We inspect concrete road bridges and now rent scaffolding or a lift truck for every corrosion survey. We want a remotely driven climbing robot that maps rebar corrosion, for our own crews.

1. It drives on decks, up piers and along soffits, at 0.1 m/s, over rough, damp concrete with ridges up to 5 mm.
2. It takes half-cell potentials while it drives, against copper/copper sulfate as in our records. The meter must load the cell with no less than 10 megohms.
3. Our ground cameras follow a pink sphere of 150 mm. The robot must carry one above its other equipment, and send us a forward picture.
4. One person in gloves places it on the wall. It weighs at most 4 kg without tether and water, and fits a case of 600 × 450 × 360 mm inside.
5. It runs from our 36 V, 55 A ground supply, through a 10 m tether of 10 mm diameter that also holds the rebar lead. Its rated draw is 1,500 W.
6. It always hangs on a safety line with two legs. Each ends in a shackle with a 10 mm pin and may pull 500 N rearwards.
7. The stop switch must halt driving without letting the robot fall.
8. Fingertips must not reach fast-moving parts (ISO 13857).
9. It works outdoors up to 30 °C, in spray and drizzle.
10. Parts that wear on the concrete are changed on site with hand tools.
11. We need ten a year. Parts and outside work should stay below 7,000 euros a robot.
12. Our small instrument workshop builds it. There is no money for moulds or dies, and two people do all the assembly.

The designer's answer:

**What holding on demands**

1. **Load cases.** I budget 3 kg, but the pieces add up to an estimated 3.5 kg. The tether adds about 1.5 kg, so some 50 N hang on the robot. On a soffit the grip must exceed 50 N. On a wall, with a tyre friction of 0.4, it must reach 50 / 0.4 = 125 N. The wall decides.

2. **A spinning vortex makes the grip.** Magnets lose, as the steel lies under the concrete cover. A propeller loses on power: for 125 N even an ideal 400 mm one needs 125^1.5 / √(2 × 1.2 × 0.126) = 2.5 kW, against 1,500 W. A sealed vacuum skirt drags and leaks on rough concrete. A vaned rotor that spins the air in a shallow cup needs no seal.

3. **One 200 mm rotor.** Pull grows with the fourth power of the radius, so two 140 mm rotors side by side would give only 48% at the same speed. At 13,000 rpm the ideal pull is π × 1.2 × 1,361² × 0.1⁴ / 4 = 175 N. I count on 135 N after losses, for 0.5 N m or about 700 W at the shaft. On walls the governor holds the top speed of 14,800 rpm, which should give 175 N; I load the frame with 180 N.

4. **The rotor is milled from 7075.** Its rim runs at 155 m/s. A thin nylon ring would carry 24 MPa and grow by 24 / 1,700 × 100 = 1.4 mm in a 1.8 mm gap. In aluminium the same sum gives 0.1 mm. A carbon rotor needs a mould, which the budget rules out. Rotor, hub and cooling fan are balanced together, and a dowel keeps their position.

5. **The cup floats and does not touch.** A ring slides on four guide pins with light springs. Its HDPE lip stands 2 mm off the concrete, with 30° ramps up to 9 mm, and can rise 7 mm. Six screws from below free the lip.

6. **The pull goes through metal.** It runs from hub and motor to a 4 mm aluminium spider, two 12 mm square tubes and the wheel rails. At 180 N each spider screw carries 45 N. Over 66.5 mm to the inner rail that bends the tube with 3.0 N m, about 35 MPa at the drilled section.

**Driving and turning on a wall**

7. **Four motors, eight wheels.** One pinion between two wheels drives both. Eight motors of 145 g would add 0.58 kg and use up the 4 kg. Belts would scrub along their whole length in a turn. Here the end axles stand 0.5 mm higher, so the inner tyres bear more. They lie 116 mm from the middle, less than the half track of 141.5 mm, which helps skid steering.

8. **Torque.** Climbing takes 50 × 0.0325 / 4 = 0.41 N m per pair of wheels. The wheel gears are 50 mm across and leave 32.5 − 25 = 7.5 mm for ridges; 58 mm gears would leave 3.5 mm, and ridges reach 5 mm. With 48 teeth on the wheels and 26 on the pinion, each drive is rated at 0.59 N m. Evenly loaded, a pair of tyres slips at 0.4 × 175 / 4 × 0.0325 = 0.57 N m, just below that. On a wall the tipping moment adds at least 5 / 0.306 / 2 = 8 N to the lowest pair, which slips at 0.67 N m, above the rating, and at a friction of 0.8 at 1.35 N m or more, close to the drive's short peak of 1.4 N m. How long a turn may last must be worked out from the motor's heating; if too short, it needs a stronger motor. The wheels turn at 30 rpm, which is 0.1 m/s on 65 mm tyres. The drive's brake closes without current and holds 0.01 × 100 × 48 / 26 = 1.8 N m.

9. **Tipping.** With 50 N acting as much as 100 mm off the wall, the moment is 5 N m. Driving across the wall is the worst case: there even the grip at 13,000 rpm holds 135 × 0.14 = 19 N m about the lower tyres.

**Reading the concrete without stopping**

10. **A wet roller instead of a stepping probe.** A probe needs a halt for every reading. The 32 mm sponge roller hangs on a sprung plunger that travels 8 mm up and 10 mm down. At 0.17 N/mm its spring presses with about 2 to 5 N.

11. **Water is the conductor.** A pump sends it past the cell's porous plug, down the hollow plunger and out through the roller. Bridge, posts and plunger are PVC, so the signal path stays off the metal frame. An isolated meter sits on the lid, under a cover that is sealed down with silicone.

**The sphere, the hands and the lines**

12. **Ball on three struts.** The foam ball's top is at 319.5 mm. Its front window serves the camera inside. PVC tube and printed feet keep the mast light.

13. **Handles over the side tubes.** There are 51 mm between tube and grip, enough for a glove.

14. **Two line eyes behind the deck.** They are screwed to the inner rails. Each has 2 × 4.5 × 4 mm beside its 11 mm hole, so 500 N gives 14 MPa in plain tension.

15. **Two stop switches, and one for the suction.** Stop cuts wheels and pump and closes the brakes. As nobody reaches the lid high on a pier, a second stop switch stays on the ground. Two 1.2 mm cores in the tether lead through it and hold a relay on the drive board closed, so a broken core stops the robot too. Beside its two 4.2 mm leads the tether has two hollows of 4.2 × 2 / 3 = 2.8 mm, one for the rebar lead and one for this pair. The suction has its own switch, because cutting it drops the robot.

16. **Guard and cooling.** The guard's slots are 3.9 mm wide and lie along the swirl, 4.5 mm below the vanes. The wheel gears are slow but could pinch, so covers on the inner rails fill the wedges above and below each pinion. A fan on the rotor's back draws air through the controller's fins and the motor.

17. **Cables and hoses.** A clip on the front cross bar takes the tether's pull before the gland. The 50 A leads have 6 mm² of copper. Hoses are 4 mm, with slack for the plunger.

**Making ten a year**

- Nylon powder printing: shroud, cup, cowl, handles, lid, gear and board covers, feet, cradle and rims. They need no tooling, which serves the cost aim.
- Laser-cut aluminium, drilled or tapped afterwards: spider, bars, links and line eyes.
- Sawn stock: rails, which are then milled, tubes and struts. Thin tubes get sleeves where M3 screws clamp them.
- Milled or turned: rotor, hub, axles, PVC electrode parts and the cell. The wheel gears are hobbed acetal.
- Routed sheet: ASA deck and HDPE lip.
- Bought: gearmotors, impeller motor and controller, bearings, pump, camera and model-car tyres.

**Assembly and service**

1. Build each drive side with motors, gear covers and wheels, then close it with the outer rail.
2. Screw the cross bars to the deck, bring both sides up from below, and add tubes, links, housing tray and pump.
3. Fit spider, motor and hub, then the cowl from above. Shroud with cup, balanced rotor, guard and lip follow from below.
4. Add tank, boards, lid and handles, then electrode and mast, and connect wires and hoses. The measuring board's cover is sealed on last, over its leads.
5. Service: the lip comes off alone. A tyre needs the outer rail off, which is slow, as the axles are held at both ends; whether that suits your crews on site is still to be asked.

**Check against the brief**

1. Speed: 30 rpm gives 0.102 m/s, only 2% to spare, which tyre yield or the tether's drop of 40.5 × 0.06 = 2.4 V can use up; the loaded speed is to be measured, and the motor's winding changed if it falls short. Grip on walls and soffits: to be tested. Turning on a wall: open, as the drives pass their rating. On walls the governor holds 14,800 rpm, as 135 N is only 1.08 times the need and 175 N is 1.4 times; that costs bearing life. Ridges across the way: lip and roller have the travel, but wheels on a ridge lift the cup, so the pull there is to be tested. Ridges along the way: 5 mm ones pass 7.5 − 5 = 2.5 mm below the wheel gears, less what the tyres yield, which is to be measured.
2. Readings while driving: to be tested. Reference: a copper rod, to stand in saturated copper sulfate. 10 megohms: not shown; the meter's input stage is still to be specified.
3. Sphere: 150 mm and on top, but cradle, window and wires cover part of the pink, so tracking is to be tested. Picture: to be tested.
4. Mass: about 3.5 kg, over my budget but below 4 kg; to be weighed. Size: met, 512 × 390 × 330 mm with the roller hanging down, in a case of 600 × 450 × 360 mm. Gloved grip: 51 mm under the handles, but the radio's leads run close beside the left grip; to be tested.
5. Power: an estimated (38 + 2.5) × 36 = 1,458 W at the rated point; to be tested. The controller's 50 A limit allows short peaks above 1,500 W.
6. Line: 500 N gives 14 MPa in the eye and about three times that at the hole's edge, against a yield of some 240 MPa; its screws, the slotted rail and the shock of a fall are to be tested.
7. Stop: the separate circuits keep the suction on. One switch sits on the robot's lid; high on a pier the crew halt it with the one on the ground, through the tether. Both are to be tested.
8. Fingertips: met; slots up to 4 mm need 2 mm of distance, and the 3.9 mm ones of guard and outlets have 4.5 and 5 mm. Covers on the inner rails close the meshes of the slow wheel gears, which could pinch.
9. Heat: to be tested. Weather: to be tested in spray. The impeller controller lies open on the lid, and the housing is vented and not sealed, so the drive board, impeller controller and radio get a sealing coat. The bare boards of camera and attitude sensor have none yet and need one. The measuring board has its closed cover, and the lid's two switches have rubber caps.
10. Wear parts: met with hand tools. Six screws free the lip; one screw and the axle free the sponge with its core; tyres are slow, and change together with their rims.
11. Cost: not costed; quotes must be set against the 7,000 euros before release. Printing, stock sections, model-car tyres and the milled rotor serve it.
12. Workshop: met as to tooling, no moulds or dies. Ten a year by two people: the assembly hours are to be worked out.

The motor's own bearings carry the whole pull. Their life at 175 N must be worked out before release, and is the first thing to measure.

design.py (build123d, millimetres) builds the pieces and their assembly, and ends with product, the parts list, where each made piece names the folder of its shop programs. Its other words: bodies: what moves as one, the first standing still; joins: how the copies of a body hold; joints: a tree, each at 0 in the pose drawn; lifted: off the floor for this move; stops: copies that meet at the end of a range; couples: gears, screws, belts and cables; rolls: how it runs on the floor; springs: their two ends; cables: drawn only; order: each copy with the way it comes from, and how far; show: about six seconds of the product at work; along: threaded on before the wire is fixed; carries: the load of its use; yearly: how many are made in a year; spec: the ratings, loads, sizes and flows of such a product; drives: what moves each axis; tools: tool points with their payload. Part 1 of 3:

FILE: design.py
"""Climbing robot that maps rebar corrosion on concrete bridges: vortex suction, four driven bogies, a wet roller electrode and a camera ball."""

from math import acos, cos, pi, radians, sin, sqrt, tan

from build123d import *


UP, DOWN, RIGHT, LEFT, FRONT, BACK = (0, 0, 1), (0, 0, -1), (1, 0, 0), (-1, 0, 0), (0, -1, 0), (0, 1, 0)
BASE, HANG = (Align.CENTER, Align.CENTER, Align.MIN), (Align.CENTER, Align.CENTER, Align.MAX)
SIDES = (-1, 1)

# Screws
pitch = {3: 0.5, 4: 0.7, 5: 0.8, 8: 1.25, 18: 1.5}
m3_clear, m4_clear, m8_clear = 3.4, 4.5, 8.4
sink_d = 6.72  # ISO 10642 M3
lead = 0.3  # chamfer at the mouth of a seat
pilot_d, small_pilot_d, boss_l = 2.4, 1.8, 8  # for 2.9 and 2.2 tapping screws in plastics
small_clear, m3_wide = 2.4, 3.8  # the wide hole takes up the scatter and the growth of a large plastic ring
insert_d, insert_l = 4, 5  # M3 heat-set inserts
clinch_d = 4.2  # hole for M3 self-clinching nuts and standoffs

# Wheels
tyre_d, tyre_w, carcass_d, bead_d, shoulder_r = 65, 25, 59, 46, 6.5
spike_rows, spike_step, spike_base, spike_tip = 20, 5.5, 3.6, 1.2
axle_z, end_rise = tyre_d / 2, 0.5  # the end axles stand higher, so that the inner tyres bear more and it turns on a wall
module, gear_teeth, pinion_teeth, backlash = 1, 48, 26, 0.08  # the wheel gears clear ridges of 5 mm
mesh = module * (gear_teeth + pinion_teeth) / 2
bogie_y = 153  # the rear bogies repeat the front ones
gear_x, gear_hub_d, gear_hub_l, gear_w, gear_recess_d, gear_recess = 111, 16, 7, 10, 40.5, 3.9
hex_af, hex_l = 12, 6  # 12 mm model-car wheel hexagon
gear_l = gear_hub_l + gear_w + hex_l
pin_d, pin_at = 2, 3.5
rim_x, rim_l, rim_wall, rim_flange_d, rim_flange_t = gear_x + gear_hub_l + gear_w, 26, 1.4, 48, 1
spokes, spoke_w, spoke_l, rim_boss_d = 6, 2, 9, 8.5
rim_play = 0.5  # end room of the printed rim under its clip
axle_d, journal_d, axle_span, clip_groove_d, clip_groove_w = 5, 4, 49.8, 4, 0.75  # DIN 6799 4
bearing_d, bearing_w, seat_d, journal_play = 9, 4, 8.99, 0.02  # sealed bearing 684, pressed into the rail; the axles slide in, so that the outer rail comes off for a tyre
pinion_x, pinion_hub_d, pinion_hub_l, pinion_w, pinion_screw_at = 110.5, 14, 7, 8.5, 3.5  # it is set flush with the end of its shaft
gear_cover_w, gear_cover_h, gear_cover_t, gear_cover_l, gear_cover_gap, gear_cover_bore, gear_cover_screw = 44, 34, 2, 18, 1.2, 17, 18
gearhead_d, gearhead_l, motor_can_d, motor_l, brake_d, brake_l = 36, 22, 32, 65, 28, 12
motor_shaft_d, motor_shaft_l, motor_flat, motor_boss_d, motor_holes = 4, 22, 1.5, 8, 20

# Rails and cross members
rail_x, rail_t, rail_l, rail_z, rail_h, rail_gap = 104, 5, 416, 24, 20, 50
rail_top = rail_z + rail_h
outer_x = rail_x + rail_t + rail_gap
seat_lip_d = 7.5
spacer_y, spacer_z, spacer_d, spigot_d, spigot_l, spigot_seat, spacer_thread = 77, 29, 8, 6, 2, 2.4, 7
rail_slot_h, inner_slots, outer_slots = 13, [(-33, 62), (33, 62), (96, 23), (-96, 23)], [(-36, 68), (36, 68), (96, 23), (-96, 23), (153, 28), (-153, 28)]  # middle, length
rail_groove_w, rail_groove_l = 1.6, 1.5  # down the ends
line_eye_y, line_screw_ys, line_eye_z, line_eye_d, line_hole_d, line_eye_w, line_eye_t = 252, (179, 201), 28.5, 20, 11, 14, 4  # the safety line's two legs hook on behind the deck, clear of the wheels
shield_l, shield_t, shield_screw = 110, 1.5, 18
side_tube_w, side_tube_h, tube_wall = 10, 8, 0.8
side_tube_x, side_tube_z = outer_x + rail_t + side_tube_w / 2, rail_top - side_tube_h / 2
corner_y, sleeve_d, sleeve_hole_d = 202, 5, 5.1  # sleeves keep the screws from crushing the tubes
cross_y, cross_w, cross_l = 70, 12, 348
cross_top = rail_top + cross_w
bar_y, bar_w, bar_t, bar_l, bar_screw_y, deck_screw_x = 189, 24, 3, 221, 182, (-85, -28, 28, 85)
bar_notch, bar_thread, cross_thread, bar_slot_l, bar_slot_w = bar_w + 0.4, 6.5, 9.5, 46, 15
link_t, link_w, bumper_screw_x = 4, 9, 188.5

# Chassis plate
deck_w, deck_l, deck_t, deck_z, deck_r = 390, 480, 5, 36, 20
deck_top = deck_z + deck_t
slot_from, slot_to, slot_l, inside_r = 103.5, 183.5, 452, 5
notch_w, notch_l = 80, 36
well_from, well_l, bay_from, bay_to = 36, 42, -93, 174  # openings for the front motors, and for the suction unit and the rear motors
deck_windows = [(0, -139, 54, 70), *[(x, end * bar_y, 44, 14) for x in (-56.5, 0, 56.5) for end in SIDES], *[(side * x, y, w, l) for side in SIDES for x, y, w, l in ((50, -112, 24, 21), (61, 218, 66, 22))]]  # middle, width, length

# Suction unit
impeller_d, impeller_z, impeller_h, ring_wall = 200, 17, 12, 1.5
back_t, step_d, step_t = 0.8, 52, 1.6
vanes, vane_t, vane_from, vane_corner_r = 12, 1.4, 70, 5.2
eye_d, eye_t, hub_screw_r = 32, 4, 11
hub_pilot_d, hub_play, hub_flange_d, hub_flange_t, hub_boss_d, hub_boss_l = 12, 0.01, 29, 4, 13, 7
impeller_top = impeller_z + impeller_h
hub_z, hub_l, hub_screw_at = impeller_top - eye_t, eye_t + hub_flange_t + hub_boss_l, 12
dowel_at, dowel_d, dowel_seat_d, dowel_hole_d = (0, -hub_screw_r), 2.5, 2.48, 2.7  # ISO 2338; the impeller goes on only as it was balanced
cooler_d, cooler_h, cooler_web, cooler_blades, cooler_blade_t, cooler_from, cooler_screw_r, cooler_boss_d = 76, 7.5, 1, 12, 1.2, 17, 19.5, 5
fan_motor_d, fan_motor_l, fan_shaft_d, fan_shaft_l, fan_flat, fan_screw_r = 42, 50, 5, 26, 2, 12.5
spider_t, spider_d, spider_arm, spider_x, spider_bore, shroud_screw_at, cowl_screw_at = 4, 60, 10, 40, 15, 0.84, 0.38
spider_eye_d, spider_spoke, spider_vent_r, spider_root_r = 21, 7, 2, 4
spider_z = rail_top - spider_t
duct_d, duct_wall, cowl_foot_t, lead_notch = 45, 1.2, 4.5, (13.6, 6)  # the cooling fan draws air through the controller's fins, the cowl, the windings and the spider
dome_h, dome_d, dome_foot_d, outlets, outlet_r, outlet_l = 4, 78, 102, 18, 94.5, 18  # the fan's housing, and the slots by which its air leaves the shroud
shroud_d, shroud_z, shroud_top, shroud_wall, shroud_rib_d, boss_d, boss_grip = 206, 12.5, 35, 1, 176, 10, 4
skirt_wall, shroud_flange_d, shroud_flange_t = 1.2, 214.2, 1.5
prop_x, prop_from, prop_to, prop_w = 70, cross_y + 3, 81, 8  # four props on the shroud's rim bear under the cross tubes and back the cup's stops, so that no push from below lifts the guard into the vanes
guard_t, guard_spoke_w, guard_web, guard_slot, guard_from, guard_rings = 1.5, 8, 1.6, 3.9, 14, 16  # slots under 4, ISO 13857; the rings lie along the swirl, and only one flat spoke to each ear stands across it
guard_z, ears, ear_r, ear_d, ear_h = shroud_z - guard_t, 6, 104.4, 5.4, 7
lip_r, lip_z, lip_t, lip_land, lip_ramp, lip_slope = 121, 2, 7.5, 2, 7, 30  # a ramp on either side lifts it over lumps
lip_w, lip_groove_w, lip_pad_l = lip_land + 2 * lip_ramp / tan(radians(lip_slope)), 17, 14
lip_sink_d, lip_sink = 7, 5  # its screws go in from below, and leave it 3 to wear
cup_z = lip_z + lip_t
cup_bore, cup_wall, cup_h, cup_flange_w, cup_flange_t, cup_tab_w, cup_lug_h, cup_top = 216, 2, 5.5, 3, 1.5, 8, 3.5, 24
guide_angle, lug_w, lug_rib_w, shroud_lug_z = 50, 11, 2.5, 31
guide_d, guide_hole_d, guide_head_d, guide_head_t, guide_z, guide_thread = 5, 5.8, 8, 1.5, 14, 6
guide_key, guide_socket_l, guide_pilot_d, guide_pilot_l = 2.5, 2.5, 2.6, 3.5  # a hexagon key holds the pin while its screw is tightened
cup_spring_d, cup_spring_wire, cup_spring_free = 7, 0.45, 17
cup_spring_z = guide_z + guide_head_t + cup_lug_h
cup_spring_l, cup_lift = shroud_lug_z - cup_spring_z, shroud_lug_z - cup_top

# Handles
handle_l, handle_w, handle_h, handle_z, handle_leg, grip_t = 236, 22, 40, 62, 32, 7
pocket_z, cheek_t, cheek_slope, pocket_back, handle_screw_y = 15, 3, 18, 6, 106
riser_h, riser_y, riser_floor, shell = handle_z - rail_top, (handle_l - handle_leg) / 2, 4, 1.6

# Housing
housing_y, lid_w, lid_l, lid_h, lid_top, lid_wall = -77, 192, 76, 12, 98, 1.5
lid_rib_x, lid_rib_w, lid_rib_t = -14, 2.5, 0.8
tray_t, tray_bend_r, tray_relief = 1, 1, 1
tray_w, tray_l, tray_h = lid_w - 2 * lid_wall - 0.4, lid_l - 2 * lid_wall - 0.4, lid_top - lid_wall - cross_top
vent_step, big_vent_d, big_vent_x, small_vent_d, small_vent_x, vent_z, vent_rise = 21, 7.5, 40.5, 4, 30, 17, 7.5
gland_x, gland_z, gland_d, tether_d = -12, 19, 16, 10  # M16 x 1.5 cable gland
grommet_d, grommet_x, grommet_z = 14, 60, 17
lid_screw_ys, lid_screw_z = (-4, 24), 35  # a driver reaches them under the grips of the handles
housing_post_x, housing_post_y, housing_post_d = 72, -105, 8
housing_post_l = cross_top - deck_top
board_t, board_hole_d, board_edge, board_r = 1.6, 3.2, 4, 2
drive_board_at, drive_board_w, drive_board_l, standoff_l = (24, -74), 124, 54, 6
drive_plugs = {"power": (-33, 21.5), "stop": (-17.5, 0.8), "camera": (-12, -22.5), "measuring": (-1.5, -22.5), "radio": (10.5, -22.5), "sensors": (22.5, -22.5), "impeller": (33, -22.5), "pump": (41, -22.5), "attitude": (30, 23)}
motor_plug_x, motor_plug_y, measure_plug, measure_terminal = 55, 9.8, (27, 1), (-3.5, -11)
measure_board_at, measure_board_w, measure_board_l, measure_board_z = (-35, -90), 70, 36, 104
board_cover_play, board_cover_h = 0.6, 17.5
board_cover_notches = [(-36, 1, 4, 14, 6), (36, 1, 4, 14, 14), (-4.5, -19, 14, 4, 14)]  # middle, width, length, height
block_at, block_screws, power_switch_at, attitude_at = (-68, -88), 36, (-68, -56), (34, 84)
rack_at, rack_w, rack_l, rack_h, rack_ear = (38, -56), 48, 34, 12, 4
rack_t, rack_fins, rack_fin_t, rack_ear_w = 1.5, 7, 1.2, 8
cowl_mouth_y = rack_at[1] + rack_l / 2 + 0.6
switch_at, switch_cut, fan_switch_at, fan_switch_cut = (81, -62), (12.9, 19.2), (-83, -105), (13.5, 8.5)
wire_slot_at, wire_slot, coaming_h = (30, -92), (44, 10), 1.5
frame_x, frame_w, frame_h, frame_t, frame_bar, frame_window_z = 10, 48, 92, 4, 5, 46
frame_foot_t, frame_screw_x, pump_z, pump_screws, pump_can_d = 9, 20, 26, 36, 20
tank_x, tank_l, tank_w, tank_h, tank_r, tank_barb_x, tie_x, tie_w = 74, 54, 42, 36, 4, -22, 14, 3.6
holder_x, holder_y, holder_l, plug_z = -88, -189, 24, 10
clamp_at, clamp_turn, clamp_reach, clamp_post_d, clamp_post_l, clamp_thread = (deck_screw_x[1], -bar_y), -30, 11, 8, 25, 9.5  # takes the pull of the tether

# Electrode
plunger_y, bridge_w, bridge_l, bridge_h, bridge_t, bridge_leg, bridge_r, bridge_screw_y = -224, 100, 32, 19, 7, 10, 6, 9
bridge_top, bridge_thread = deck_top + bridge_h, 8.5
bridge_seam_w, bridge_seam = 0.5, 0.3
post_x, post_d, post_l = 25, 12, 60
guide_plate_w, guide_plate_l, guide_plate_t = 80, 24, 5
guide_plate_z = bridge_top + post_l
lower_bush_d, lower_flange_d, lower_flange_t, lower_bush_l = 14, 21, 4.5, 15.5
upper_bush_d, upper_flange_d, upper_flange_t, upper_bush_l, bush_press = 11, 15, 4, 12.5, 0.08
lower_bush_z, upper_bush_z = bridge_top - bridge_t - lower_flange_t, guide_plate_z - upper_flange_t
plunger_d, plunger_bore, plunger_z, plunger_l, plunger_thread, plunger_nut_z = 8, 4, 35.5, 126, 22, 145.5
stem_d, stem_l, stem_play, stem_bore = 11, 38.5, 0.3, 8.4
collar_d, collar_t, collar_fork_w, collar_bore = 15, 2, 18, 8.3
spring_d, spring_wire, spring_free = 11.8, 0.7, 62
spring_z = plunger_z + stem_l + collar_t
spring_l = upper_bush_z - spring_z
roller_y, roller_d, roller_w, core_d, core_holes = -234, 32, 33, 24, 6
roller_z = roller_d / 2
band_x, band_w, band_t = 9.5, 1.5, 1
fork_w, fork_gap, cheek_r, fork_top, fork_boss_d, fork_boss_top, fork_back, fork_port_x = 53, 34, 9, 37, 16, 40.5, 19, 13
channel_y, channel_z, channel_d, drop_y, drop_d = -221.5, 32.5, 3, -222.5, 4  # three straight drillings lead the water from the plunger to the hose
port_slope, port_reach, port_d, port_l = 35, 13, 7.2, 7  # the hose stops on a shoulder, clear of the water way
stopper_x, stopper_seat_d, stopper_l, stopper_head_d, stopper_head_t = 27.5, 4, 10, 7, 2
spindle_d, spindle_l, spindle_play, waist_d, waist_l = 10, 49, 0.1, 8, 12  # the core runs on a film of its own water, without seals
water_d, water_hole_d, hose_d, elbow_thread, spindle_thread = 3, 2, 4, 6.5, 9.5
elbow_lean = 30  # the axle is turned forward before its screw is tightened, so that the elbow clears deck and bridge screw at the top of the stroke
plunger_up, plunger_down = lower_bush_z - fork_boss_top, plunger_z + stem_l - lower_bush_z - lower_bush_l

# Reference cell
cell_at, cell_tilt, cell_yaw = (61.5, -217, 79), 10, 14
tail_d, tail_l, cap_d, cap_l, lead_d, lead_depth = 17, 15, 25, 35, 10, 9
cell_thread_d, cap_bore_l, cap_thread_l = 18, 16, 13.5
cell_nose_d, cell_nose_l = 16, 5.4  # the plain nose passes the tap's run-out and presses the O-ring
cell_d, cell_l, cell_spigot_l, cell_bore, cell_bore_l, frit_d, frit_seat_d, frit_l = 21, 14, 14.4, 11, 18.4, 6, 6.1, 4
frit_hole_d, frit_ledge, neck_d, neck_seat_d, neck_l = 5, 1, 7.9, 8.1, 5
rod_d, rod_l, rod_z, rod_thread, rod_socket_d, rod_socket_l = 5, 30, 6, 13, 2, 9  # takes a 2 mm laboratory plug
clip_wall, clip_from, clip_to = 1.5, 13, 40
clip_slit, clip_ear_t, clip_ear_w, clip_screw_r, clip_turn = 1.2, 3, 8, 13.5, -130  # its screw frees the cell for refilling

# Mast and ball
mast_y, ball_z, ball_d, ball_seam = -20, 244.5, 150, 0.8
hollow_r, hollow_front, hollow_blend = 64, -50, 6
ball_lip_w, ball_lip_h, ball_stem_d = 5, 3, 14
ball_window_w, window_below, window_above, window_slope = 48, 17.5, 31.5, 22
foot_w, foot_h, foot_r, socket_d, socket_l, socket_r, foot_screw = 36, 10, 8, 23, 12, 1.5, 12
foot_wall, foot_pocket = 2, 7
foot_reach, strut_azimuth, strut_slope = 216, 22, 45
rear_foot_y, rear_strut_slope = 220, 40
strut_d, strut_wall, strut_l, strut_sunk, strut_screw_at = 16, 1.2, 191, 3, 6
plug_flange_d, plug_flange_t, plug_l, plug_pin_d, plug_pin_l = 23, 4, 14, 12, 12
strut_seat_d, strut_seat_l = 13.8, 15  # drilled, as the bore of the tube is not to size
plug_d, plug_at = strut_seat_d - 0.1, strut_l - strut_sunk
cradle_wall, cradle_rim, cradle_bottom, cradle_hole_d, cradle_socket_d, cradle_blend = 2, 38.5, 75.5, 44, 20, 5
cradle_windows = [(0, 56, 14, 10), (68, 50, 21, 14), (-68, 50, 21, 14), (130, 50, 23, 15), (-130, 50, 23, 15)]  # azimuth, dip, half width, half height
hood_d, hood_mouth_d, hood_wall, hood_front, hood_back, hood_drop = 50, 37, 1.5, -42, 16, 9
camera_y, camera_holes, hood_foot_d = -12, 20, 34
tape_at, tape_l = 155, 15


def on(point, way=UP, x=None):
    """A place whose z points that way."""
    return Plane(origin=point, x_dir=x, z_dir=way).location


def polar(r, angle):
    return r * cos(radians(angle)), r * sin(radians(angle))


def corners(x, y, middle=(0, 0)):
    return [(middle[0] + a * x, middle[1] + b * y) for a in SIDES for b in SIDES]


def level(points, z):
    return [(x, y, z) for x, y in points]


def drill(points, d, depth, way=UP):
    with Locations(*[on(p, way) for p in points]):
        Cylinder(d / 2, depth, align=HANG, mode=Mode.SUBTRACT)


def tap(points, d, depth, way=UP):
    """A blind thread, drilled three pitches deeper."""
    drill(points, d, depth, way)
    drill(points, d - pitch[d], depth + 3 * pitch[d], way)


def countersink(points, depth, way=UP):
    drill(points, m3_clear, depth, way)
    with Locations(*[on(p, way) for p in points]):
        Cone(m3_clear / 2, sink_d / 2, (sink_d - m3_clear) / 2, align=HANG, mode=Mode.SUBTRACT)


def lead_in(points, d, way=UP):
    with Locations(*[on(p, way) for p in points]):
        Cone(d / 2 - lead, d / 2 + lead, 2 * lead, align=HANG, mode=Mode.SUBTRACT)


def boss(points, d, height, way=UP):
    with Locations(*[on(p, way) for p in points]):
        Cylinder(d / 2, height, align=BASE)


def half_section(*runs):
    """The half section of a round piece, from its (diameter, z) corners."""
    with BuildSketch(Plane.XZ, mode=Mode.PRIVATE) as section:
        with BuildLine():
            Polyline([(d / 2, z) for run in runs for d, z in run], close=True)
        make_face()
    return section.sketch


def strap(a, b, width):
    """A strip with round ends about two points."""
    with BuildSketch(mode=Mode.PRIVATE) as strip:
        SlotCenterPoint(((a[0] + b[0]) / 2, (a[1] + b[1]) / 2), b, width)
    return strip.sketch


def tooth_space(teeth):
    """The gap between two 20 degree involute teeth, about the x axis."""
    r = module * teeth / 2
    base, root, tip = r * cos(radians(20)), r - 1.25 * module, r + 1.3 * module
    involute = lambda radius: tan(acos(base / radius)) - acos(base / radius)
    half = lambda radius: (pi * module / 2 + backlash) / (2 * r) + involute(max(radius, base)) - involute(r)
    point = lambda radius, side: (radius * cos(half(radius)), side * radius * sin(half(radius)))
    start = max(base, root)
    with BuildSketch(mode=Mode.PRIVATE) as gap:
        with BuildLine():
            for side in SIDES:
                ThreePointArc(point(start, side), point(0.55 * start + 0.45 * tip, side), point(tip, side))
                if base > root:
                    Line(point(root, side), point(base, side))
            Line(point(root, -1), point(root, 1))
            Line(point(tip, -1), point(tip, 1))
        make_face()
    return gap.sketch


# Places that several pieces share
bogies = [(side, end * bogie_y) for side in SIDES for end in SIDES]
wheels = [(side, y + way * mesh * y / bogie_y) for side, y in bogies for way in (1, -1)]
axle_ys = [end * bogie_y + way * mesh for end in SIDES for way in SIDES]
axle_rise = lambda y: end_rise * (abs(y) > bogie_y)
shield_ys = [end * bogie_y + way * shield_screw for end in SIDES for way in SIDES]
motor_screw_ys = [end * bogie_y + way * motor_holes / 2 for end in SIDES for way in SIDES]
rail_middle = rail_x + rail_t / 2
handle_link_y = (cross_y + handle_screw_y) / 2
spider_screws = corners(spider_x, cross_y)
shroud_screws = corners(spider_x * shroud_screw_at, cross_y * shroud_screw_at)
cowl_screws = [(side * spider_x * cowl_screw_at, side * cross_y * cowl_screw_at) for side in SIDES]
guides = corners(*polar(lip_r, guide_angle))
lip_screws, guard_screws = ([polar(r, 30 + k * 360 / ears) for k in range(ears)] for r in (lip_r, ear_r))
hub_screws = [polar(hub_screw_r, 45 + 90 * k) for k in range(4)]
fan_screws = [polar(fan_screw_r, 45 + 90 * k) for k in range(4)]
cooler_screws = [polar(cooler_screw_r, 90 + 120 * k) for k in range(3)]
deck_screws = [(x, end * bar_y) for end in SIDES for x in deck_screw_x]
bumper_screws = corners(bumper_screw_x, corner_y) + corners(bumper_screw_x, handle_link_y)
bridge_screws = corners((bridge_w - bridge_leg) / 2, bridge_screw_y)
housing_posts = [(side * housing_post_x, housing_post_y) for side in SIDES]
standoffs = corners(drive_board_w / 2 - board_edge, drive_board_l / 2 - board_edge, drive_board_at)
measure_screws = corners(measure_board_w / 2 - board_edge, measure_board_l / 2 - board_edge, measure_board_at)
rack_screws = [(rack_at[0] + side * (rack_w / 2 + rack_ear), rack_at[1]) for side in SIDES]
block_holes = [(block_at[0] + side * block_screws / 2, block_at[1]) for side in SIDES]
vents = [(side * (big_vent_x + k * vent_step), vent_z, big_vent_d) for side in SIDES for k in range(3)]
vents += [(side * (small_vent_x + k * vent_step), vent_z + row * vent_rise, small_vent_d) for side in SIDES for k in range(3) for row in SIDES]


def strut_plane(x, y, azimuth, slope):
    """At the top of a foot, z along the strut, x out of its upper side."""
    inward = Vector(-sin(radians(azimuth)), cos(radians(azimuth)), 0)
    return Plane((x, y, deck_top + foot_h), x_dir=Vector(UP) * cos(radians(slope)) - inward * sin(radians(slope)), z_dir=inward * cos(radians(slope)) + Vector(UP) * sin(radians(slope)))


foot_x, foot_y = foot_reach * sin(radians(strut_azimuth)), mast_y - foot_reach * cos(radians(strut_azimuth))
feet = [(-foot_x, foot_y), (foot_x, foot_y), (0, rear_foot_y)]
struts = [strut_plane(*feet[0], -strut_azimuth, strut_slope), strut_plane(*feet[1], strut_azimuth, strut_slope), strut_plane(*feet[2], 180, rear_strut_slope)]
foot_holes = [[(foot_screw, -foot_screw), (-foot_screw, foot_screw)], [(-foot_screw, -foot_screw), (foot_screw, foot_screw)], [(-foot_screw, foot_screw), (foot_screw, -foot_screw)]]
foot_screws = [(x + a, y + b) for (x, y), holes in zip(feet, foot_holes) for a, b in holes]
cell_place = on(cell_at, (cos(radians(cell_tilt)) * cos(radians(cell_yaw)), -cos(radians(cell_tilt)) * sin(radians(cell_yaw)), sin(radians(cell_tilt))), (sin(radians(cell_yaw)), cos(radians(cell_yaw)), 0))
connector_place = cell_place * Pos(0, 0, cap_l + cell_l) * Rot(Z=180)
elbow_place = on((-fork_w / 2, roller_y, roller_z), LEFT, FRONT) * Rot(Z=-elbow_lean)
port_way = Vector(0, *polar(1, 180 - port_slope))
port_mouth = Vector(fork_port_x, channel_y, channel_z) + port_way * port_reach
ball_place = Location((0, mast_y, ball_z))
clamp_place = Location((*clamp_at, rail_top + clamp_post_l), (0, 0, clamp_turn))


# ---------------------------------------------------------------- chassis
def make_chassis_plate():
    with BuildPart() as plate:
        with BuildSketch() as plan:
            RectangleRounded(deck_w, deck_l, deck_r)
            with BuildSketch(mode=Mode.PRIVATE) as openings:
                with Locations(*[(side * (slot_from + slot_to) / 2, 0) for side in SIDES]):
                    Rectangle(slot_to - slot_from, slot_l)
                with Locations(*[(side * (well_from + slot_to) / 2, -bogie_y) for side in SIDES]):
                    Rectangle(slot_to - well_from, well_l)
                with Locations((0, (bay_from + bay_to) / 2)):
                    Rectangle(2 * slot_to, bay_to - bay_from)
                with Locations((0, -deck_l / 2)):
                    Rectangle(notch_w, 2 * notch_l)
                for x, y, width, length in deck_windows:
                    with Locations((x, y)):
                        Rectangle(width, length)
                fillet(openings.vertices(), inside_r)
            add(openings.sketch, mode=Mode.SUBTRACT)
        extrude(amount=deck_t)
        drill(level(deck_screws + foot_screws + housing_posts + [(x, y + plunger_y) for x, y in bridge_screws], deck_t), m3_clear, deck_t)
        countersink(level(bumper_screws, deck_t), deck_t)
    return plate.part


def rail_body(slots):
    """A rail lies along x with its axles on y = 0; the wheels are on its +z side."""
    with BuildSketch(mode=Mode.PRIVATE) as side:
        with Locations((0, rail_z + rail_h / 2 - axle_z)):
            Rectangle(rail_l, rail_h)
            for middle, length in slots:
                with Locations((middle, 0)):
                    SlotOverall(length, rail_slot_h, mode=Mode.SUBTRACT)
    return side.sketch


def rail_seats():
    seats, spacers = [(y, axle_rise(y), rail_t) for y in axle_ys], [(end * spacer_y, spacer_z - axle_z, rail_t) for end in SIDES]
    for points, d, depth, through in ((seats, seat_d, bearing_w, seat_lip_d), (spacers, spigot_d, spigot_seat, m3_clear)):
        drill(points, d, depth)
        drill(points, through, rail_t)
        lead_in(points, d)
    with Locations(*[(end * rail_l / 2, 0, rail_t / 2) for end in SIDES]):
        Box(2 * rail_groove_l, 2 * rail_h, rail_groove_w, mode=Mode.SUBTRACT)


line_threads = [(end * y, line_eye_z - axle_z) for end in SIDES for y in line_screw_ys]


def make_inner_rail():
    top = rail_top - axle_z
    with BuildPart() as rail:
        extrude(rail_body(inner_slots), amount=rail_t)
        rail_seats()
        drill([(end * bogie_y, 0, rail_t) for end in SIDES], motor_boss_d, rail_t)
        countersink([(y, 0, rail_t) for y in motor_screw_ys], rail_t)
        drill([(end * bogie_y + way * gear_cover_screw, 0, rail_t) for end in SIDES for way in SIDES], 3, rail_t)
        drill(level(line_threads, rail_t), 4, rail_t)
        with Locations(*[(end * bar_y, top, 0) for end in SIDES]):
            Box(bar_notch, 2 * bar_t, 2 * rail_t, mode=Mode.SUBTRACT)
        tap([(end * bar_screw_y, top - bar_t, rail_t / 2) for end in SIDES], 3, bar_thread, BACK)
        tap([(end * cross_y, top, rail_t / 2) for end in SIDES], 3, cross_thread, BACK)
    return rail.part


def make_outer_rail():
    with BuildPart() as rail:
        extrude(rail_body(outer_slots), amount=rail_t)
        rail_seats()
        drill([(y, side_tube_z - axle_z, rail_t) for y in shield_ys], m3_clear, rail_t)
    return rail.part


line_eye_holes = [(y - line_eye_y, 0) for y in line_screw_ys]


def make_line_eye():
    with BuildPart() as eye:
        with BuildSketch() as plan:
            Circle(line_eye_d / 2)
            add(strap((0, 0), line_eye_holes[0], line_eye_w))
            fillet([v for v in plan.vertices() if -line_eye_d / 2 < v.X < -1], 5)
            Circle(line_hole_d / 2, mode=Mode.SUBTRACT)
        extrude(amount=line_eye_t)
        drill(level(line_eye_holes, line_eye_t), m4_clear, line_eye_t)
    return eye.part


def make_bearing_shield():
    with BuildPart() as shield:
        with BuildSketch():
            with Locations((0, rail_z + rail_h / 2 - axle_z)):
                RectangleRounded(shield_l, rail_h, 1)
        extrude(amount=shield_t)
        drill([(way * mesh, 0, shield_t) for way in SIDES], seat_lip_d, shield_t)
        drill([(way * shield_screw, side_tube_z - axle_z, shield_t) for way in SIDES], m3_clear, shield_t)
    return shield.part


side_tube_holes = [(end * y, d) for end in SIDES for y, d in ((cross_y, m3_clear), (handle_screw_y, m4_clear), (corner_y, m3_clear))]
side_sleeve_ys = [y for y, d in side_tube_holes if d == m3_clear]


def make_side_tube():
    with BuildPart() as tube:
        with BuildSketch(Plane.YZ):
            Rectangle(side_tube_w, side_tube_h)
            Rectangle(side_tube_w - 2 * tube_wall, side_tube_h - 2 * tube_wall, mode=Mode.SUBTRACT)
        extrude(amount=rail_l / 2, both=True)
        for y, d in side_tube_holes:
            drill([(y, 0, side_tube_h / 2)], d, side_tube_h)
        drill([(y, side_tube_w / 2, 0) for y in shield_ys], m3_clear, side_tube_w, BACK)
        drill([(y, 0, side_tube_h / 2) for y in side_sleeve_ys], sleeve_hole_d, tube_wall)
        drill([(y, side_tube_w / 2, 0) for y in shield_ys], sleeve_hole_d, tube_wall, BACK)
    return tube.part


cross_tube_holes = [side * x for side in SIDES for x in (frame_screw_x, spider_x, rail_middle, side_tube_x)]


def make_cross_tube():
    with BuildPart() as tube:
        with BuildSketch(Plane.YZ):
            Rectangle(cross_w, cross_w)
            Rectangle(cross_w - 2 * tube_wall, cross_w - 2 * tube_wall, mode=Mode.SUBTRACT)
        extrude(amount=cross_l / 2, both=True)
        drill([(x, 0, cross_w / 2) for x in cross_tube_holes], m3_clear, cross_w)
        drill([(x, 0, cross_w / 2) for x in cross_tube_holes], sleeve_hole_d, tube_wall)
    return tube.part


cross_sleeve_l, side_sleeve_l, shield_sleeve_l = cross_w - tube_wall, side_tube_h - tube_wall, side_tube_w - tube_wall


def make_cross_tube_sleeve():
    return make_ring(sleeve_d, m3_clear, cross_sleeve_l)


def make_side_tube_sleeve():
    return make_ring(sleeve_d, m3_clear, side_sleeve_l)


def make_shield_sleeve():
    return make_ring(sleeve_d, m3_clear, shield_sleeve_l)


def make_cross_bar():
    with BuildPart() as bar:
        with BuildSketch():
            RectangleRounded(bar_l, bar_w, 1.5)
            with Locations(*[((a + b) / 2, 0) for a, b in zip(deck_screw_x, deck_screw_x[1:])]):
                SlotOverall(bar_slot_l, bar_slot_w, mode=Mode.SUBTRACT)
        extrude(amount=bar_t)
        drill([(side * rail_middle, bar_y - bar_screw_y, bar_t) for side in SIDES], m3_clear, bar_t)
        drill([(x, 0, bar_t) for x in deck_screw_x], 3, bar_t)
    return bar.part


corner_link_holes = [(0, 0, 3), (bumper_screw_x - side_tube_x, 0, 3)]
handle_link_holes = [(0, cross_y - handle_link_y, 3), (0, handle_screw_y - handle_link_y, 4), (bumper_screw_x - side_tube_x, 0, 3)]


def make_corner_link():
    with BuildPart() as link:
        extrude(strap(corner_link_holes[0][:2], corner_link_holes[1][:2], link_w), amount=link_t)
        for x, y, d in corner_link_holes:
            drill([(x, y, link_t)], d, link_t)
    return link.part


def make_handle_link():
    with BuildPart() as link:
        with BuildSketch() as plan:
            add(strap(handle_link_holes[0][:2], handle_link_holes[1][:2], link_w))
            add(strap((0, 0), handle_link_holes[2][:2], link_w))
            fillet([v for v in plan.vertices() if abs(v.X - link_w / 2) < 0.01 and abs(v.Y) < link_w], 3)
        extrude(amount=link_t)
        for x, y, d in handle_link_holes:
            drill([(x, y, link_t)], d, link_t)
    return link.part


spacer_l = rail_gap + 2 * spigot_l
spacer_end = [(spigot_d - 0.63, 0), (spigot_d - 0.03, 0.3), (spigot_d - 0.03, spigot_l), (spacer_d, spigot_l)]


def make_rail_spacer():
    with BuildPart() as spacer:
        revolve(half_section([(0, 0)], spacer_end, [(d, spacer_l - z) for d, z in spacer_end[::-1]], [(0, spacer_l)]))
        tap([(0, 0, 0)], 3, spacer_thread, DOWN)
        tap([(0, 0, spacer_l)], 3, spacer_thread)
    return spacer.part


def make_clamp_post():
    with BuildPart() as post:
        Cylinder(clamp_post_d / 2, clamp_post_l, align=BASE)
        tap([(0, 0, 0)], 3, clamp_thread, DOWN)
        tap([(0, 0, clamp_post_l)], 3, clamp_thread)
    return post.part


clamp_band_t, clamp_tab_t = 2, 1.2


def make_tether_clamp():
    """Rubber-lined P-clip, DIN 3016; its origin is under its screw."""
    r = tether_d / 2 + clamp_band_t
    with BuildPart() as clamp:
        with BuildSketch(Plane.XZ):
            with Locations((-clamp_reach, 0)):
                Rectangle(clamp_reach + 4.5, clamp_tab_t, align=(Align.MIN, Align.MIN))
            with Locations((-clamp_reach, r - 0.2)):
                Circle(r)
                Circle(tether_d / 2, mode=Mode.SUBTRACT)
        extrude(amount=4.5, both=True)
        drill([(0, 0, clamp_tab_t)], m3_clear, clamp_tab_t)
    return clamp.part


def make_handle():
    end, leg = handle_l / 2, handle_l / 2 - handle_leg
    with BuildPart() as handle:
        with BuildSketch(Plane.YZ) as side:
            Polygon((-end, 0), (-leg, 0), (-leg, handle_h - grip_t), (leg, handle_h - grip_t), (leg, 0), (end, 0), (end, pocket_z), (end - cheek_slope, handle_h), (cheek_slope - end, handle_h), (-end, pocket_z), align=None)
            fillet([v for v in side.vertices() if v.Y > pocket_z + 1], 6)
        extrude(amount=handle_w / 2, both=True)
        fillet([e for e in handle.edges() if abs(abs(e.center().X) - handle_w / 2) < 0.01 and e.center().Z > 1], 1.2)
        with Locations(*[(0, way * (leg + pocket_back + handle_leg / 2), pocket_z) for way in SIDES]):
            Box(handle_w - 2 * cheek_t, handle_leg, handle_h, align=BASE, mode=Mode.SUBTRACT)
        with BuildSketch(Plane.XY.offset(handle_h - grip_t - 1)):
            with GridLocations(0, 54, 1, 3):
                RectangleRounded(handle_w - 2 * cheek_t, 52, 2)  # hollows under the grip
        extrude(amount=grip_t - 1.5, mode=Mode.SUBTRACT)
        with BuildSketch():
            with Locations(*[(0, way * riser_y) for way in SIDES]):
                Rectangle(handle_w - 2 * shell, handle_leg - 2 * shell)
            with Locations(*[(0, way * handle_screw_y) for way in SIDES]):
                Circle(5, mode=Mode.SUBTRACT)
        extrude(amount=pocket_z - 4, mode=Mode.SUBTRACT)
        drill([(0, way * handle_screw_y, pocket_z) for way in SIDES], m4_clear, pocket_z)
    return handle.part


def make_handle_riser():
    screw_y = handle_screw_y - riser_y
    with BuildPart() as riser:
        with BuildSketch():
            RectangleRounded(handle_w, handle_leg, 1.2)
        extrude(amount=riser_h)
        with Locations((0, 0, riser_h)):
            Box(handle_w - 2 * shell - 0.6, handle_leg - 2 * shell - 0.6, 2, align=BASE)  # spigot into the handle's leg
        with Locations((0, 0, riser_floor)):
            Box(handle_w - 4 * shell, handle_leg - 4 * shell, riser_h, align=BASE, mode=Mode.SUBTRACT)
            Box(handle_w - 2 * shell, handle_leg - 2 * shell, riser_h - riser_floor - 2, align=BASE, mode=Mode.SUBTRACT)
        boss([(0, screw_y, 0)], 9, riser_h)
        drill([(0, screw_y, riser_h)], m4_clear, riser_h)
    return riser.part


# ---------------------------------------------------------------- wheels
clip_at = rim_x + rim_l + rim_play - (rail_x + rail_t - bearing_w)
axle_l, axle_pin_at = axle_span + 2 * bearing_w, gear_x + pin_at - (rail_x + rail_t - bearing_w)
axle_end = [(journal_d - 0.6, 0), (journal_d - journal_play, 0.3), (journal_d - journal_play, bearing_w), (axle_d - 0.02, bearing_w)]


def make_axle():
    with BuildPart() as axle:
        revolve(half_section([(0, 0)], axle_end, [(d, axle_l - z) for d, z in axle_end[::-1]], [(0, axle_l)]))
        revolve(half_section([(clip_groove_d, clip_at), (axle_d + 1, clip_at), (axle_d + 1, clip_at + clip_groove_w), (clip_groove_d, clip_at + clip_groove_w)]), mode=Mode.SUBTRACT)
        drill([(0, axle_d, axle_pin_at)], pin_d, 2 * axle_d, BACK)
    return axle.part


gear_d, pinion_d = module * (gear_teeth + 2), module * (pinion_teeth + 2)


def make_wheel_gear():
    face = gear_hub_l + gear_w
    with BuildPart() as gear:
        with BuildSketch(Plane.XY.offset(gear_hub_l)):
            Circle(gear_d / 2)
            with PolarLocations(0, gear_teeth):
                add(tooth_space(gear_teeth), mode=Mode.SUBTRACT)
        extrude(amount=gear_w)
        drill([(0, 0, face)], gear_recess_d, gear_recess)
        drill([(0, 0, gear_hub_l)], gear_recess_d, gear_recess, DOWN)
        Cylinder(gear_hub_d / 2, face, align=BASE)
        with BuildSketch(Plane.XY.offset(face)):
            RegularPolygon(hex_af / 2, 6, major_radius=False)
        extrude(amount=hex_l)
        drill([(0, 0, gear_l)], axle_d, gear_l)
        lead_in([(0, 0, 0)], axle_d, DOWN)
        drill([(0, gear_hub_d / 2, pin_at)], pin_d, gear_hub_d, BACK)
    return gear.part


pinion_l = pinion_hub_l + pinion_w


def make_pinion():
    with BuildPart() as pinion:
        with BuildSketch(Plane.XY.offset(pinion_hub_l)):
            Circle(pinion_d / 2)
            with PolarLocations(0, pinion_teeth, 180 / pinion_teeth):
                add(tooth_space(pinion_teeth), mode=Mode.SUBTRACT)
        extrude(amount=pinion_w)
        Cylinder(pinion_hub_d / 2, pinion_hub_l, align=BASE)
        drill([(0, 0, pinion_l)], motor_shaft_d, pinion_l)
        lead_in([(0, 0, 0)], motor_shaft_d, DOWN)
        drill([(0, pinion_hub_d / 2, pinion_screw_at)], 3, pinion_hub_d / 2, BACK)
    return pinion.part


def make_gear_cover():
    """It lies on the inner rail and fills the wedges above and below the pinion; y is up."""
    with BuildPart() as cover:
        with BuildSketch():
            Rectangle(gear_cover_w, gear_cover_h)
            Circle(pinion_d / 2 + gear_cover_gap, mode=Mode.SUBTRACT)
            with Locations((-mesh, 0), (mesh, 0)):
                Circle(gear_d / 2 + gear_cover_gap, mode=Mode.SUBTRACT)
        extrude(amount=gear_cover_l)
        with BuildSketch():
            Rectangle(gear_cover_w, gear_cover_h)
        extrude(amount=gear_cover_t)
        drill([(0, 0, gear_cover_t)], gear_cover_bore, gear_cover_t)
        drill([(side * gear_cover_screw, 0, gear_cover_t) for side in SIDES], m3_clear, gear_cover_t)
        drill([(0, gear_cover_h / 2, pinion_x + pinion_screw_at - rail_x - rail_t)], 4, 3, BACK)  # lets the pinion's set screw and its key through
    return cover.part


def make_rim():
    bore = bead_d - 2 * rim_wall
    with BuildPart() as rim:
        revolve(half_section([(bore, 0), (rim_flange_d, 0), (rim_flange_d, rim_flange_t), (bead_d - 0.1, rim_flange_t), (bead_d - 0.1, rim_l - 0.5), (bead_d - 1.1, rim_l), (bore, rim_l)]))
        revolve(half_section([(0, 0), (gear_hub_d + 1, 0), (gear_hub_d + 1, hex_l + 1), (rim_boss_d, hex_l + 4), (rim_boss_d, rim_l), (0, rim_l)]))
        with BuildSketch(Plane.XY.offset(rim_l - spoke_l - 3)):
            with PolarLocations(bead_d / 4, spokes):
                Rectangle(bead_d / 2 - 1.5, spoke_w)
        extrude(amount=spoke_l)
        with BuildSketch():
            RegularPolygon(hex_af / 2 + 0.1, 6, major_radius=False)
        extrude(amount=hex_l + 0.4, mode=Mode.SUBTRACT)
        drill([(0, 0, rim_l)], axle_d + 0.2, rim_l)
        lead_in([(0, 0, hex_l + 0.4)], axle_d + 0.2, DOWN)
    return rim.part


def make_tyre():
    crown, flat = carcass_d / 2, tyre_w / 2 - shoulder_r
    spikes = [((crown, 0, k * spike_step), RIGHT) for k in (-1, 0, 1)]
    spikes += [((crown - shoulder_r + shoulder_r * sqrt(0.5), 0, side * (flat + shoulder_r * sqrt(0.5))), (1, 0, side)) for side in SIDES]
    with BuildPart() as tyre:
        with BuildSketch(Plane.XZ) as section:
            with Locations((bead_d / 2 - 1, 0)):
                Rectangle(crown - bead_d / 2 + 1, tyre_w, align=(Align.MIN, Align.CENTER))
            fillet(section.vertices().group_by(Axis.X)[-1], shoulder_r)
        revolve()
        drill([(0, 0, tyre_w / 2)], bead_d, tyre_w)
        with Locations(*[Rot(Z=(k + 0.25 * spike_rows) * 360 / spike_rows + 180) * on(point, way) * Pos(0, 0, -0.6) for k in range(spike_rows) for point, way in spikes]):
            Cone(spike_base / 2 + 0.2, spike_tip / 2, (tyre_d - carcass_d) / 2 + 0.6, align=BASE)
    return tyre.part


def make_gearmotor():
    """Gearhead, motor, encoder and, at the back, the brake."""
    can = brake_l - motor_l
    with BuildPart() as motor:
        revolve(half_section([(0, -motor_l), (brake_d - 2, -motor_l), (brake_d, 1 - motor_l), (brake_d, can), (motor_can_d, can), (motor_can_d, can + 6), (motor_can_d - 1.5, can + 6), (motor_can_d - 1.5, can + 8), (motor_can_d, can + 8),
                              (motor_can_d, -gearhead_l), (gearhead_d, -gearhead_l), (gearhead_d, 0), (motor_boss_d - 0.02, 0), (motor_boss_d - 0.02, 3), (0, 3)]))
        drill([(0, 0, 3)], motor_shaft_d + 0.06, 13)
        drill([(side * motor_holes / 2, 0, 0) for side in SIDES], 3, 5)
    return motor.part


def make_gearmotor_shaft():
    with BuildPart() as shaft:
        revolve(half_section([(0, -10), (motor_shaft_d, -10), (motor_shaft_d, motor_shaft_l - 0.3), (motor_shaft_d - 0.6, motor_shaft_l), (0, motor_shaft_l)]))
        with Locations((0, motor_flat, 6)):
            Box(motor_shaft_d, 1, motor_shaft_l, align=(Align.CENTER, Align.MIN, Align.MIN), mode=Mode.SUBTRACT)
    return shaft.part


# ---------------------------------------------------------------- suction unit
def spider_plan():
    with BuildSketch(mode=Mode.PRIVATE) as plan:
        Circle(spider_d / 2)
        for end in spider_screws:
            add(strap((0.1 * end[0], 0.1 * end[1]), end, spider_arm))
        fillet([v for v in plan.vertices() if abs(Vector(v).length - spider_d / 2) < 0.01 and abs(v.Y) > 1], spider_root_r)
    return plan.sketch


def spider_vents():
    """Under the motor's base, between the spokes that carry its screws."""
    with BuildSketch(mode=Mode.PRIVATE) as vents:
        Circle(duct_d / 2)
        Circle(spider_eye_d / 2, mode=Mode.SUBTRACT)
        for angle in (45, 135):
            Rectangle(spider_d, spider_spoke, rotation=angle, mode=Mode.SUBTRACT)
        fillet([v for v in vents.vertices() if abs(v.Y) > 1], spider_vent_r)
    return vents.sketch


def make_spider():
    with BuildPart() as spider:
        with BuildSketch():
            add(spider_plan())
            add(spider_vents(), mode=Mode.SUBTRACT)
            Circle(spider_bore / 2, mode=Mode.SUBTRACT)
        extrude(amount=spider_t)
        drill(level(shroud_screws + cowl_screws, spider_t), 3, spider_t)
        drill(level(spider_screws + fan_screws, spider_t), m3_clear, spider_t)
    return spider.part

def make_shroud():
    height, lug, seat, bore = shroud_top - shroud_z, shroud_lug_z - shroud_z, spider_z - shroud_z, shroud_d - 2 * skirt_wall
    with BuildPart() as shroud:
        with BuildSketch(Plane.XY.offset(lug)):
            for x, y in guides:
                add(strap((0.8 * x, 0.8 * y), (x, y), lug_w))
        extrude(amount=height - lug)
        Cylinder(shroud_d / 2, height, align=BASE)
        Cylinder(shroud_flange_d / 2, shroud_flange_t, align=BASE)
        boss(level(guard_screws, 0), ear_d - 0.4, ear_h)
        drill([(0, 0, 0)], bore, height - shroud_wall, DOWN)
        with BuildSketch(Plane.XY.offset(height)):
            Circle(shroud_rib_d / 2)
            Circle(shroud_rib_d / 2 - shroud_wall, mode=Mode.SUBTRACT)
            for x, y in guides:
                add(strap((0.2 * x, 0.2 * y), (0.88 * x, 0.88 * y), lug_rib_w))
        extrude(amount=3)
        with BuildSketch(Plane.XY.offset(height)):
            for a, b in zip(corners(prop_x, prop_from), corners(prop_x, prop_to)):
                add(strap(a, b, prop_w))
        extrude(amount=rail_top - shroud_top)
        for z, mode in ((height, Mode.ADD), (height - shroud_wall, Mode.SUBTRACT)):
            with Locations((0, 0, z)):
                Cone(dome_foot_d / 2, dome_d / 2, dome_h, align=BASE, mode=mode)
        boss([(0, 0, height + dome_h)], spider_d + 3, seat + spider_t - 0.5 - height - dome_h)
        drill([(0, 0, seat + spider_t)], duct_d, seat)
        drill([(0, 0, seat)], spider_d - 2, seat - height - dome_h)
        with BuildSketch(Plane.XY.offset(seat)):
            offset(spider_plan(), amount=0.2)  # the collar centres it on the spider
        extrude(amount=spider_t, mode=Mode.SUBTRACT)
        with BuildSketch(Plane.XY.offset(height)):
            with PolarLocations(outlet_r, outlets):
                SlotOverall(outlet_l, guard_slot, rotation=90)
        extrude(amount=-shroud_wall, mode=Mode.SUBTRACT)
        boss(level(shroud_screws, height), boss_d, spider_z - shroud_top)
        drill(level(shroud_screws, seat), m3_clear, boss_grip)
        drill(level(shroud_screws, seat - boss_grip), 6.5, boss_grip)
        drill(level(guard_screws, 0), small_pilot_d, ear_h, DOWN)
        countersink(level(guides, height), height - lug)
    return shroud.part


def cowl_plan():
    """Round the motor, with a snout to the back of the controller's fins."""
    r, left, right = duct_d / 2 + duct_wall, rack_at[0] - rack_w / 2, rack_at[0] + rack_w / 2
    with BuildSketch(mode=Mode.PRIVATE) as plan:
        Circle(r)
        Polygon(polar(r - 1, 225), (left, cowl_mouth_y), (right, cowl_mouth_y), (right, cowl_mouth_y + 4), polar(r - 1, 20), align=None)
    return plan.sketch


def make_motor_cowl():
    floor = lid_top - rail_top - duct_wall
    with BuildPart() as cowl:
        extrude(Pos(Z=floor) * cowl_plan(), amount=rack_h + duct_wall)
        Cylinder(duct_d / 2 + duct_wall, floor, align=BASE)
        with BuildSketch():
            add(strap(*cowl_screws, spider_arm))
        extrude(amount=cowl_foot_t)
        with BuildSketch(Plane.XY.offset(floor + duct_wall)):
            offset(cowl_plan(), amount=-duct_wall)
            with Locations((rack_at[0], cowl_mouth_y)):
                Rectangle(rack_w - 2 * duct_wall, 3 * duct_wall)
        extrude(amount=rack_h - duct_wall, mode=Mode.SUBTRACT)
        drill([(0, 0, floor + duct_wall)], duct_d, floor + duct_wall)
        with Locations((duct_d / 2, 0, 0)):
            Box(10, *lead_notch, align=BASE, mode=Mode.SUBTRACT)
        drill(level(cowl_screws, cowl_foot_t), m3_clear, cowl_foot_t)
    return cowl.part


def vane_pocket():
    """The room between two vanes, about the x axis."""
    r, half = impeller_d / 2 - ring_wall, 180 / vanes
    with BuildSketch(mode=Mode.PRIVATE) as pocket:
        Circle(r)
        Polygon((vane_from - 18, -r), (2 * r, -r), (2 * r, r), (vane_from - 18, r), align=None, mode=Mode.INTERSECT)
        for side in SIDES:
            with Locations(Rot(Z=side * half) * Pos(0, side * (r - vane_t / 2))):
                Rectangle(4 * r, 2 * r, mode=Mode.SUBTRACT)
        fillet(pocket.vertices().sort_by(Axis.X)[2:], vane_corner_r)
    return pocket.sketch


def make_impeller():
    """z = 0 is the free edge of vanes and ring. It is balanced with its fan and hub, by skimming the ring's free edge on the heavy side."""
    with BuildPart() as impeller:
        Cylinder(impeller_d / 2, impeller_h, align=BASE)
        with BuildSketch():
            Circle(vane_from)
            with PolarLocations(0, vanes):
                add(vane_pocket())
        extrude(amount=impeller_h - back_t, mode=Mode.SUBTRACT)
        boss([(0, 0, impeller_h)], step_d, step_t, DOWN)
        boss([(0, 0, impeller_h)], eye_d, eye_t, DOWN)
        drill([(0, 0, impeller_h)], hub_pilot_d, eye_t)
        drill(level(hub_screws, impeller_h), m3_clear, eye_t)
        drill(level([dowel_at], impeller_h), dowel_hole_d, eye_t)
        drill(level(cooler_screws, impeller_h), small_clear, step_t)
    return impeller.part


def make_cooling_fan():
    """It lies on the impeller's back, round the hub's flange."""
    with BuildPart() as fan:
        with BuildSketch():
            with PolarLocations(cooler_from, cooler_blades):
                Rectangle(cooler_d / 2 - cooler_from - 0.5, cooler_blade_t, align=(Align.MIN, Align.CENTER))
        extrude(amount=cooler_h)
        Cylinder(cooler_d / 2, cooler_web, align=BASE)
        boss(level(cooler_screws, 0), cooler_boss_d, cooler_h)
        drill([(0, 0, cooler_web)], hub_flange_d + 0.8, cooler_web)
        drill(level(cooler_screws, cooler_h), small_pilot_d, cooler_h)
    return fan.part


hub_low = [(hub_pilot_d - 1, 0), (hub_pilot_d - hub_play, 0.5), (hub_pilot_d - hub_play, eye_t), (hub_flange_d, eye_t)]
hub_high = [(hub_flange_d, hub_l - hub_boss_l), (hub_boss_d, hub_l - hub_boss_l), (hub_boss_d, hub_l)]


def make_impeller_hub():
    with BuildPart() as hub:
        revolve(half_section([(fan_shaft_d, 0)], hub_low, hub_high, [(fan_shaft_d, hub_l)]))
        lead_in([(0, 0, hub_l)], fan_shaft_d)
        drill(level(hub_screws, hub_l - hub_boss_l), 3, hub_flange_t)
        drill(level([dowel_at], hub_l - hub_boss_l), dowel_seat_d, hub_flange_t)
        drill([(0, hub_boss_d / 2, hub_screw_at)], 3, hub_boss_d / 2, BACK)
    return hub.part


def make_suction_cup():
    lug, r = guide_z + guide_head_t - cup_z, cup_bore / 2
    at = lambda point, radius: (point[0] * radius / lip_r, point[1] * radius / lip_r)
    with BuildPart() as cup:
        Cylinder(r + cup_flange_w, cup_flange_t, align=BASE)
        with BuildSketch():
            Circle(r + cup_wall)
            for point in lip_screws:
                add(strap(at(point, r), point, cup_tab_w))
        extrude(amount=cup_h)
        with BuildSketch(Plane.XY.offset(lug)):
            for point in guides:
                add(strap(at(point, r), point, lug_w))
        extrude(amount=cup_lug_h)
        with BuildSketch():
            for point in guides:
                add(strap(at(point, r - 9), at(point, r + 9), lug_w))
            Circle(r + 4, mode=Mode.INTERSECT)
        extrude(amount=cup_top - cup_z)  # these posts stop on the shroud's lugs
        drill([(0, 0, cup_top - cup_z)], cup_bore, cup_top - cup_z)
        drill(level(guides, lug + cup_lug_h), guide_hole_d, cup_lug_h)
        drill(level(lip_screws, cup_h), insert_d, cup_h)
    return cup.part


def guard_sector():
    """The slots between two spokes, about the x axis."""
    with BuildSketch(mode=Mode.PRIVATE) as slots:
        for k in range(guard_rings - 1, -1, -1):
            Circle(guard_from + k * (guard_slot + guard_web) + guard_slot)
            Circle(guard_from + k * (guard_slot + guard_web), mode=Mode.SUBTRACT)
        for side in SIDES:
            with Locations(Rot(Z=side * 180 / ears) * Pos(0, side * (shroud_d - guard_spoke_w) / 2)):
                Rectangle(2 * shroud_d, shroud_d, mode=Mode.SUBTRACT)
    return slots.sketch


def make_guard():
    with BuildPart() as guard:
        with BuildSketch():
            Circle(shroud_d / 2)
            for x, y in guard_screws:
                add(strap((0.95 * x, 0.95 * y), (x, y), ear_d))
            with PolarLocations(0, ears):
                add(guard_sector(), mode=Mode.SUBTRACT)
        extrude(amount=guard_t)
        drill(level(guard_screws, guard_t), small_clear, guard_t)
    return guard.part


lip_groove_h, lip_pad_angle = lip_groove_w / 2 * tan(radians(lip_slope)), (lip_pad_l + lip_groove_w) / lip_r * 180 / pi


def make_wear_lip():
    """z = 0 faces the concrete. Between the screws a V-groove takes weight out of its back."""
    inner, outer, apex = 2 * lip_r - lip_w, 2 * lip_r + lip_w, lip_t - lip_groove_h
    with BuildPart() as lip:
        revolve(half_section([(2 * lip_r - lip_land, 0), (2 * lip_r + lip_land, 0), (outer, lip_ramp), (outer, lip_t), (inner, lip_t), (inner, lip_ramp)]))
        for k in range(ears):
            start, sweep = 30 + k * 360 / ears + lip_pad_angle / 2, 360 / ears - lip_pad_angle
            revolve(Rot(Z=start) * half_section([(2 * lip_r, apex), (2 * lip_r + lip_groove_w, lip_t), (2 * lip_r - lip_groove_w, lip_t)]), revolution_arc=sweep, mode=Mode.SUBTRACT)
            with Locations(*[Rot(Z=angle) * Pos(lip_r, 0, apex) * Rot(Z=turn) for angle, turn in ((start, 180), (start + sweep, 0))]):
                Cone(0, lip_groove_w / 2, lip_groove_h, 180, align=None, mode=Mode.SUBTRACT)
        drill(level(lip_screws, 0), lip_sink_d, lip_sink, DOWN)
        drill(level(lip_screws, 0), m3_wide, lip_t, DOWN)
    return lip.part


guide_l = shroud_lug_z - guide_z
guide_profile = [(guide_head_d, 0), (guide_head_d, guide_head_t), (guide_d, guide_head_t), (guide_d, guide_l)]


def make_guide_pin():
    with BuildPart() as pin:
        revolve(half_section([(0, 0)], guide_profile, [(0, guide_l)]))
        tap([(0, 0, guide_l)], 3, guide_thread)
        drill([(0, 0, 0)], guide_pilot_d, guide_pilot_l, DOWN)
        hex_socket(guide_key, guide_socket_l, guide_socket_l)
    return pin.part


def make_cup_spring():
    return make_ring(cup_spring_d, cup_spring_d - 2 * cup_spring_wire, cup_spring_l)


def make_impeller_motor_stator():
    with BuildPart() as stator:
        revolve(half_section([(8.06, 0), (fan_motor_d - 2, 0), (fan_motor_d, 1), (fan_motor_d, 7), (14, 7), (14, 11), (35, 11), (35, fan_motor_l - 7), (12, fan_motor_l - 7), (12, fan_motor_l - 3), (8.06, fan_motor_l - 3)]))
        drill(level(fan_screws, 0), 3, 6, DOWN)
        drill(level([polar(15, 90 * k) for k in range(4)], 0), 8, 7, DOWN)
        drill(level([polar(13.5, 30 * k) for k in range(12)], 11), 4.4, fan_motor_l, DOWN)  # the air ways between the coils
    return stator.part


def make_impeller_motor_rotor():
    shoulder = hub_z + hub_l - rail_top
    with BuildPart() as rotor:
        revolve(half_section([(0, -fan_shaft_l), (fan_shaft_d, -fan_shaft_l), (fan_shaft_d, shoulder), (8, shoulder), (8, fan_motor_l - 3), (36, fan_motor_l - 3), (36, 8), (fan_motor_d, 8), (fan_motor_d, fan_motor_l - 2), (fan_motor_d - 4, fan_motor_l), (0, fan_motor_l)]))
        with Locations((0, fan_flat, shoulder - 0.5)):
            Box(fan_shaft_d, 1, 4.5, align=(Align.CENTER, Align.MIN, Align.MAX), mode=Mode.SUBTRACT)
        drill(level([polar(12, 60 * k) for k in range(6)], fan_motor_l), 7, 3)
    return rotor.part


# ---------------------------------------------------------------- housing and electrics
def in_housing(points):
    return [(x, y - housing_y) for x, y in points]


tray_floor_holes = [(*p, m3_clear) for p in in_housing(housing_posts)]
tray_floor_holes += [(*p, clinch_d) for p in in_housing(standoffs + block_holes + [(side * spider_x, -cross_y) for side in SIDES])]
tray_front_holes = vents + [(gland_x, gland_z, gland_d + 0.2)]
tray_rear_holes = [vent for vent in vents if vent[0] < 0] + [(grommet_x, grommet_z, grommet_d)]
tray_side_holes = [(0, grommet_z, grommet_d)] + [(y, lid_screw_z, clinch_d) for y in lid_screw_ys]
tray_corner = tray_t + tray_bend_r + tray_relief


def make_housing_tray():
    with BuildPart() as tray:
        for plane, width, length in ((Plane.YZ, tray_l, tray_w), (Plane.XZ, tray_w, tray_l)):
            with BuildSketch(plane) as section:
                Rectangle(width, tray_h, align=(Align.CENTER, Align.MIN))
                fillet(section.vertices().group_by(Axis.Y)[0], tray_bend_r + tray_t)
                with Locations((0, tray_t + tray_h)):
                    RectangleRounded(width - 2 * tray_t, 2 * tray_h, tray_bend_r, mode=Mode.SUBTRACT)
            extrude(amount=length / 2 - tray_corner, both=True)
        for x, y, d in tray_floor_holes:
            drill([(x, y, tray_t)], d, tray_t)
        for x, z, d in tray_front_holes:
            drill([(x, -tray_l / 2, z)], d, tray_t, FRONT)
        for x, z, d in tray_rear_holes:
            drill([(x, tray_l / 2, z)], d, tray_t, BACK)
        for y, z, d in tray_side_holes:
            drill([(tray_w / 2, y, z)], d, tray_w, RIGHT)
    return tray.part
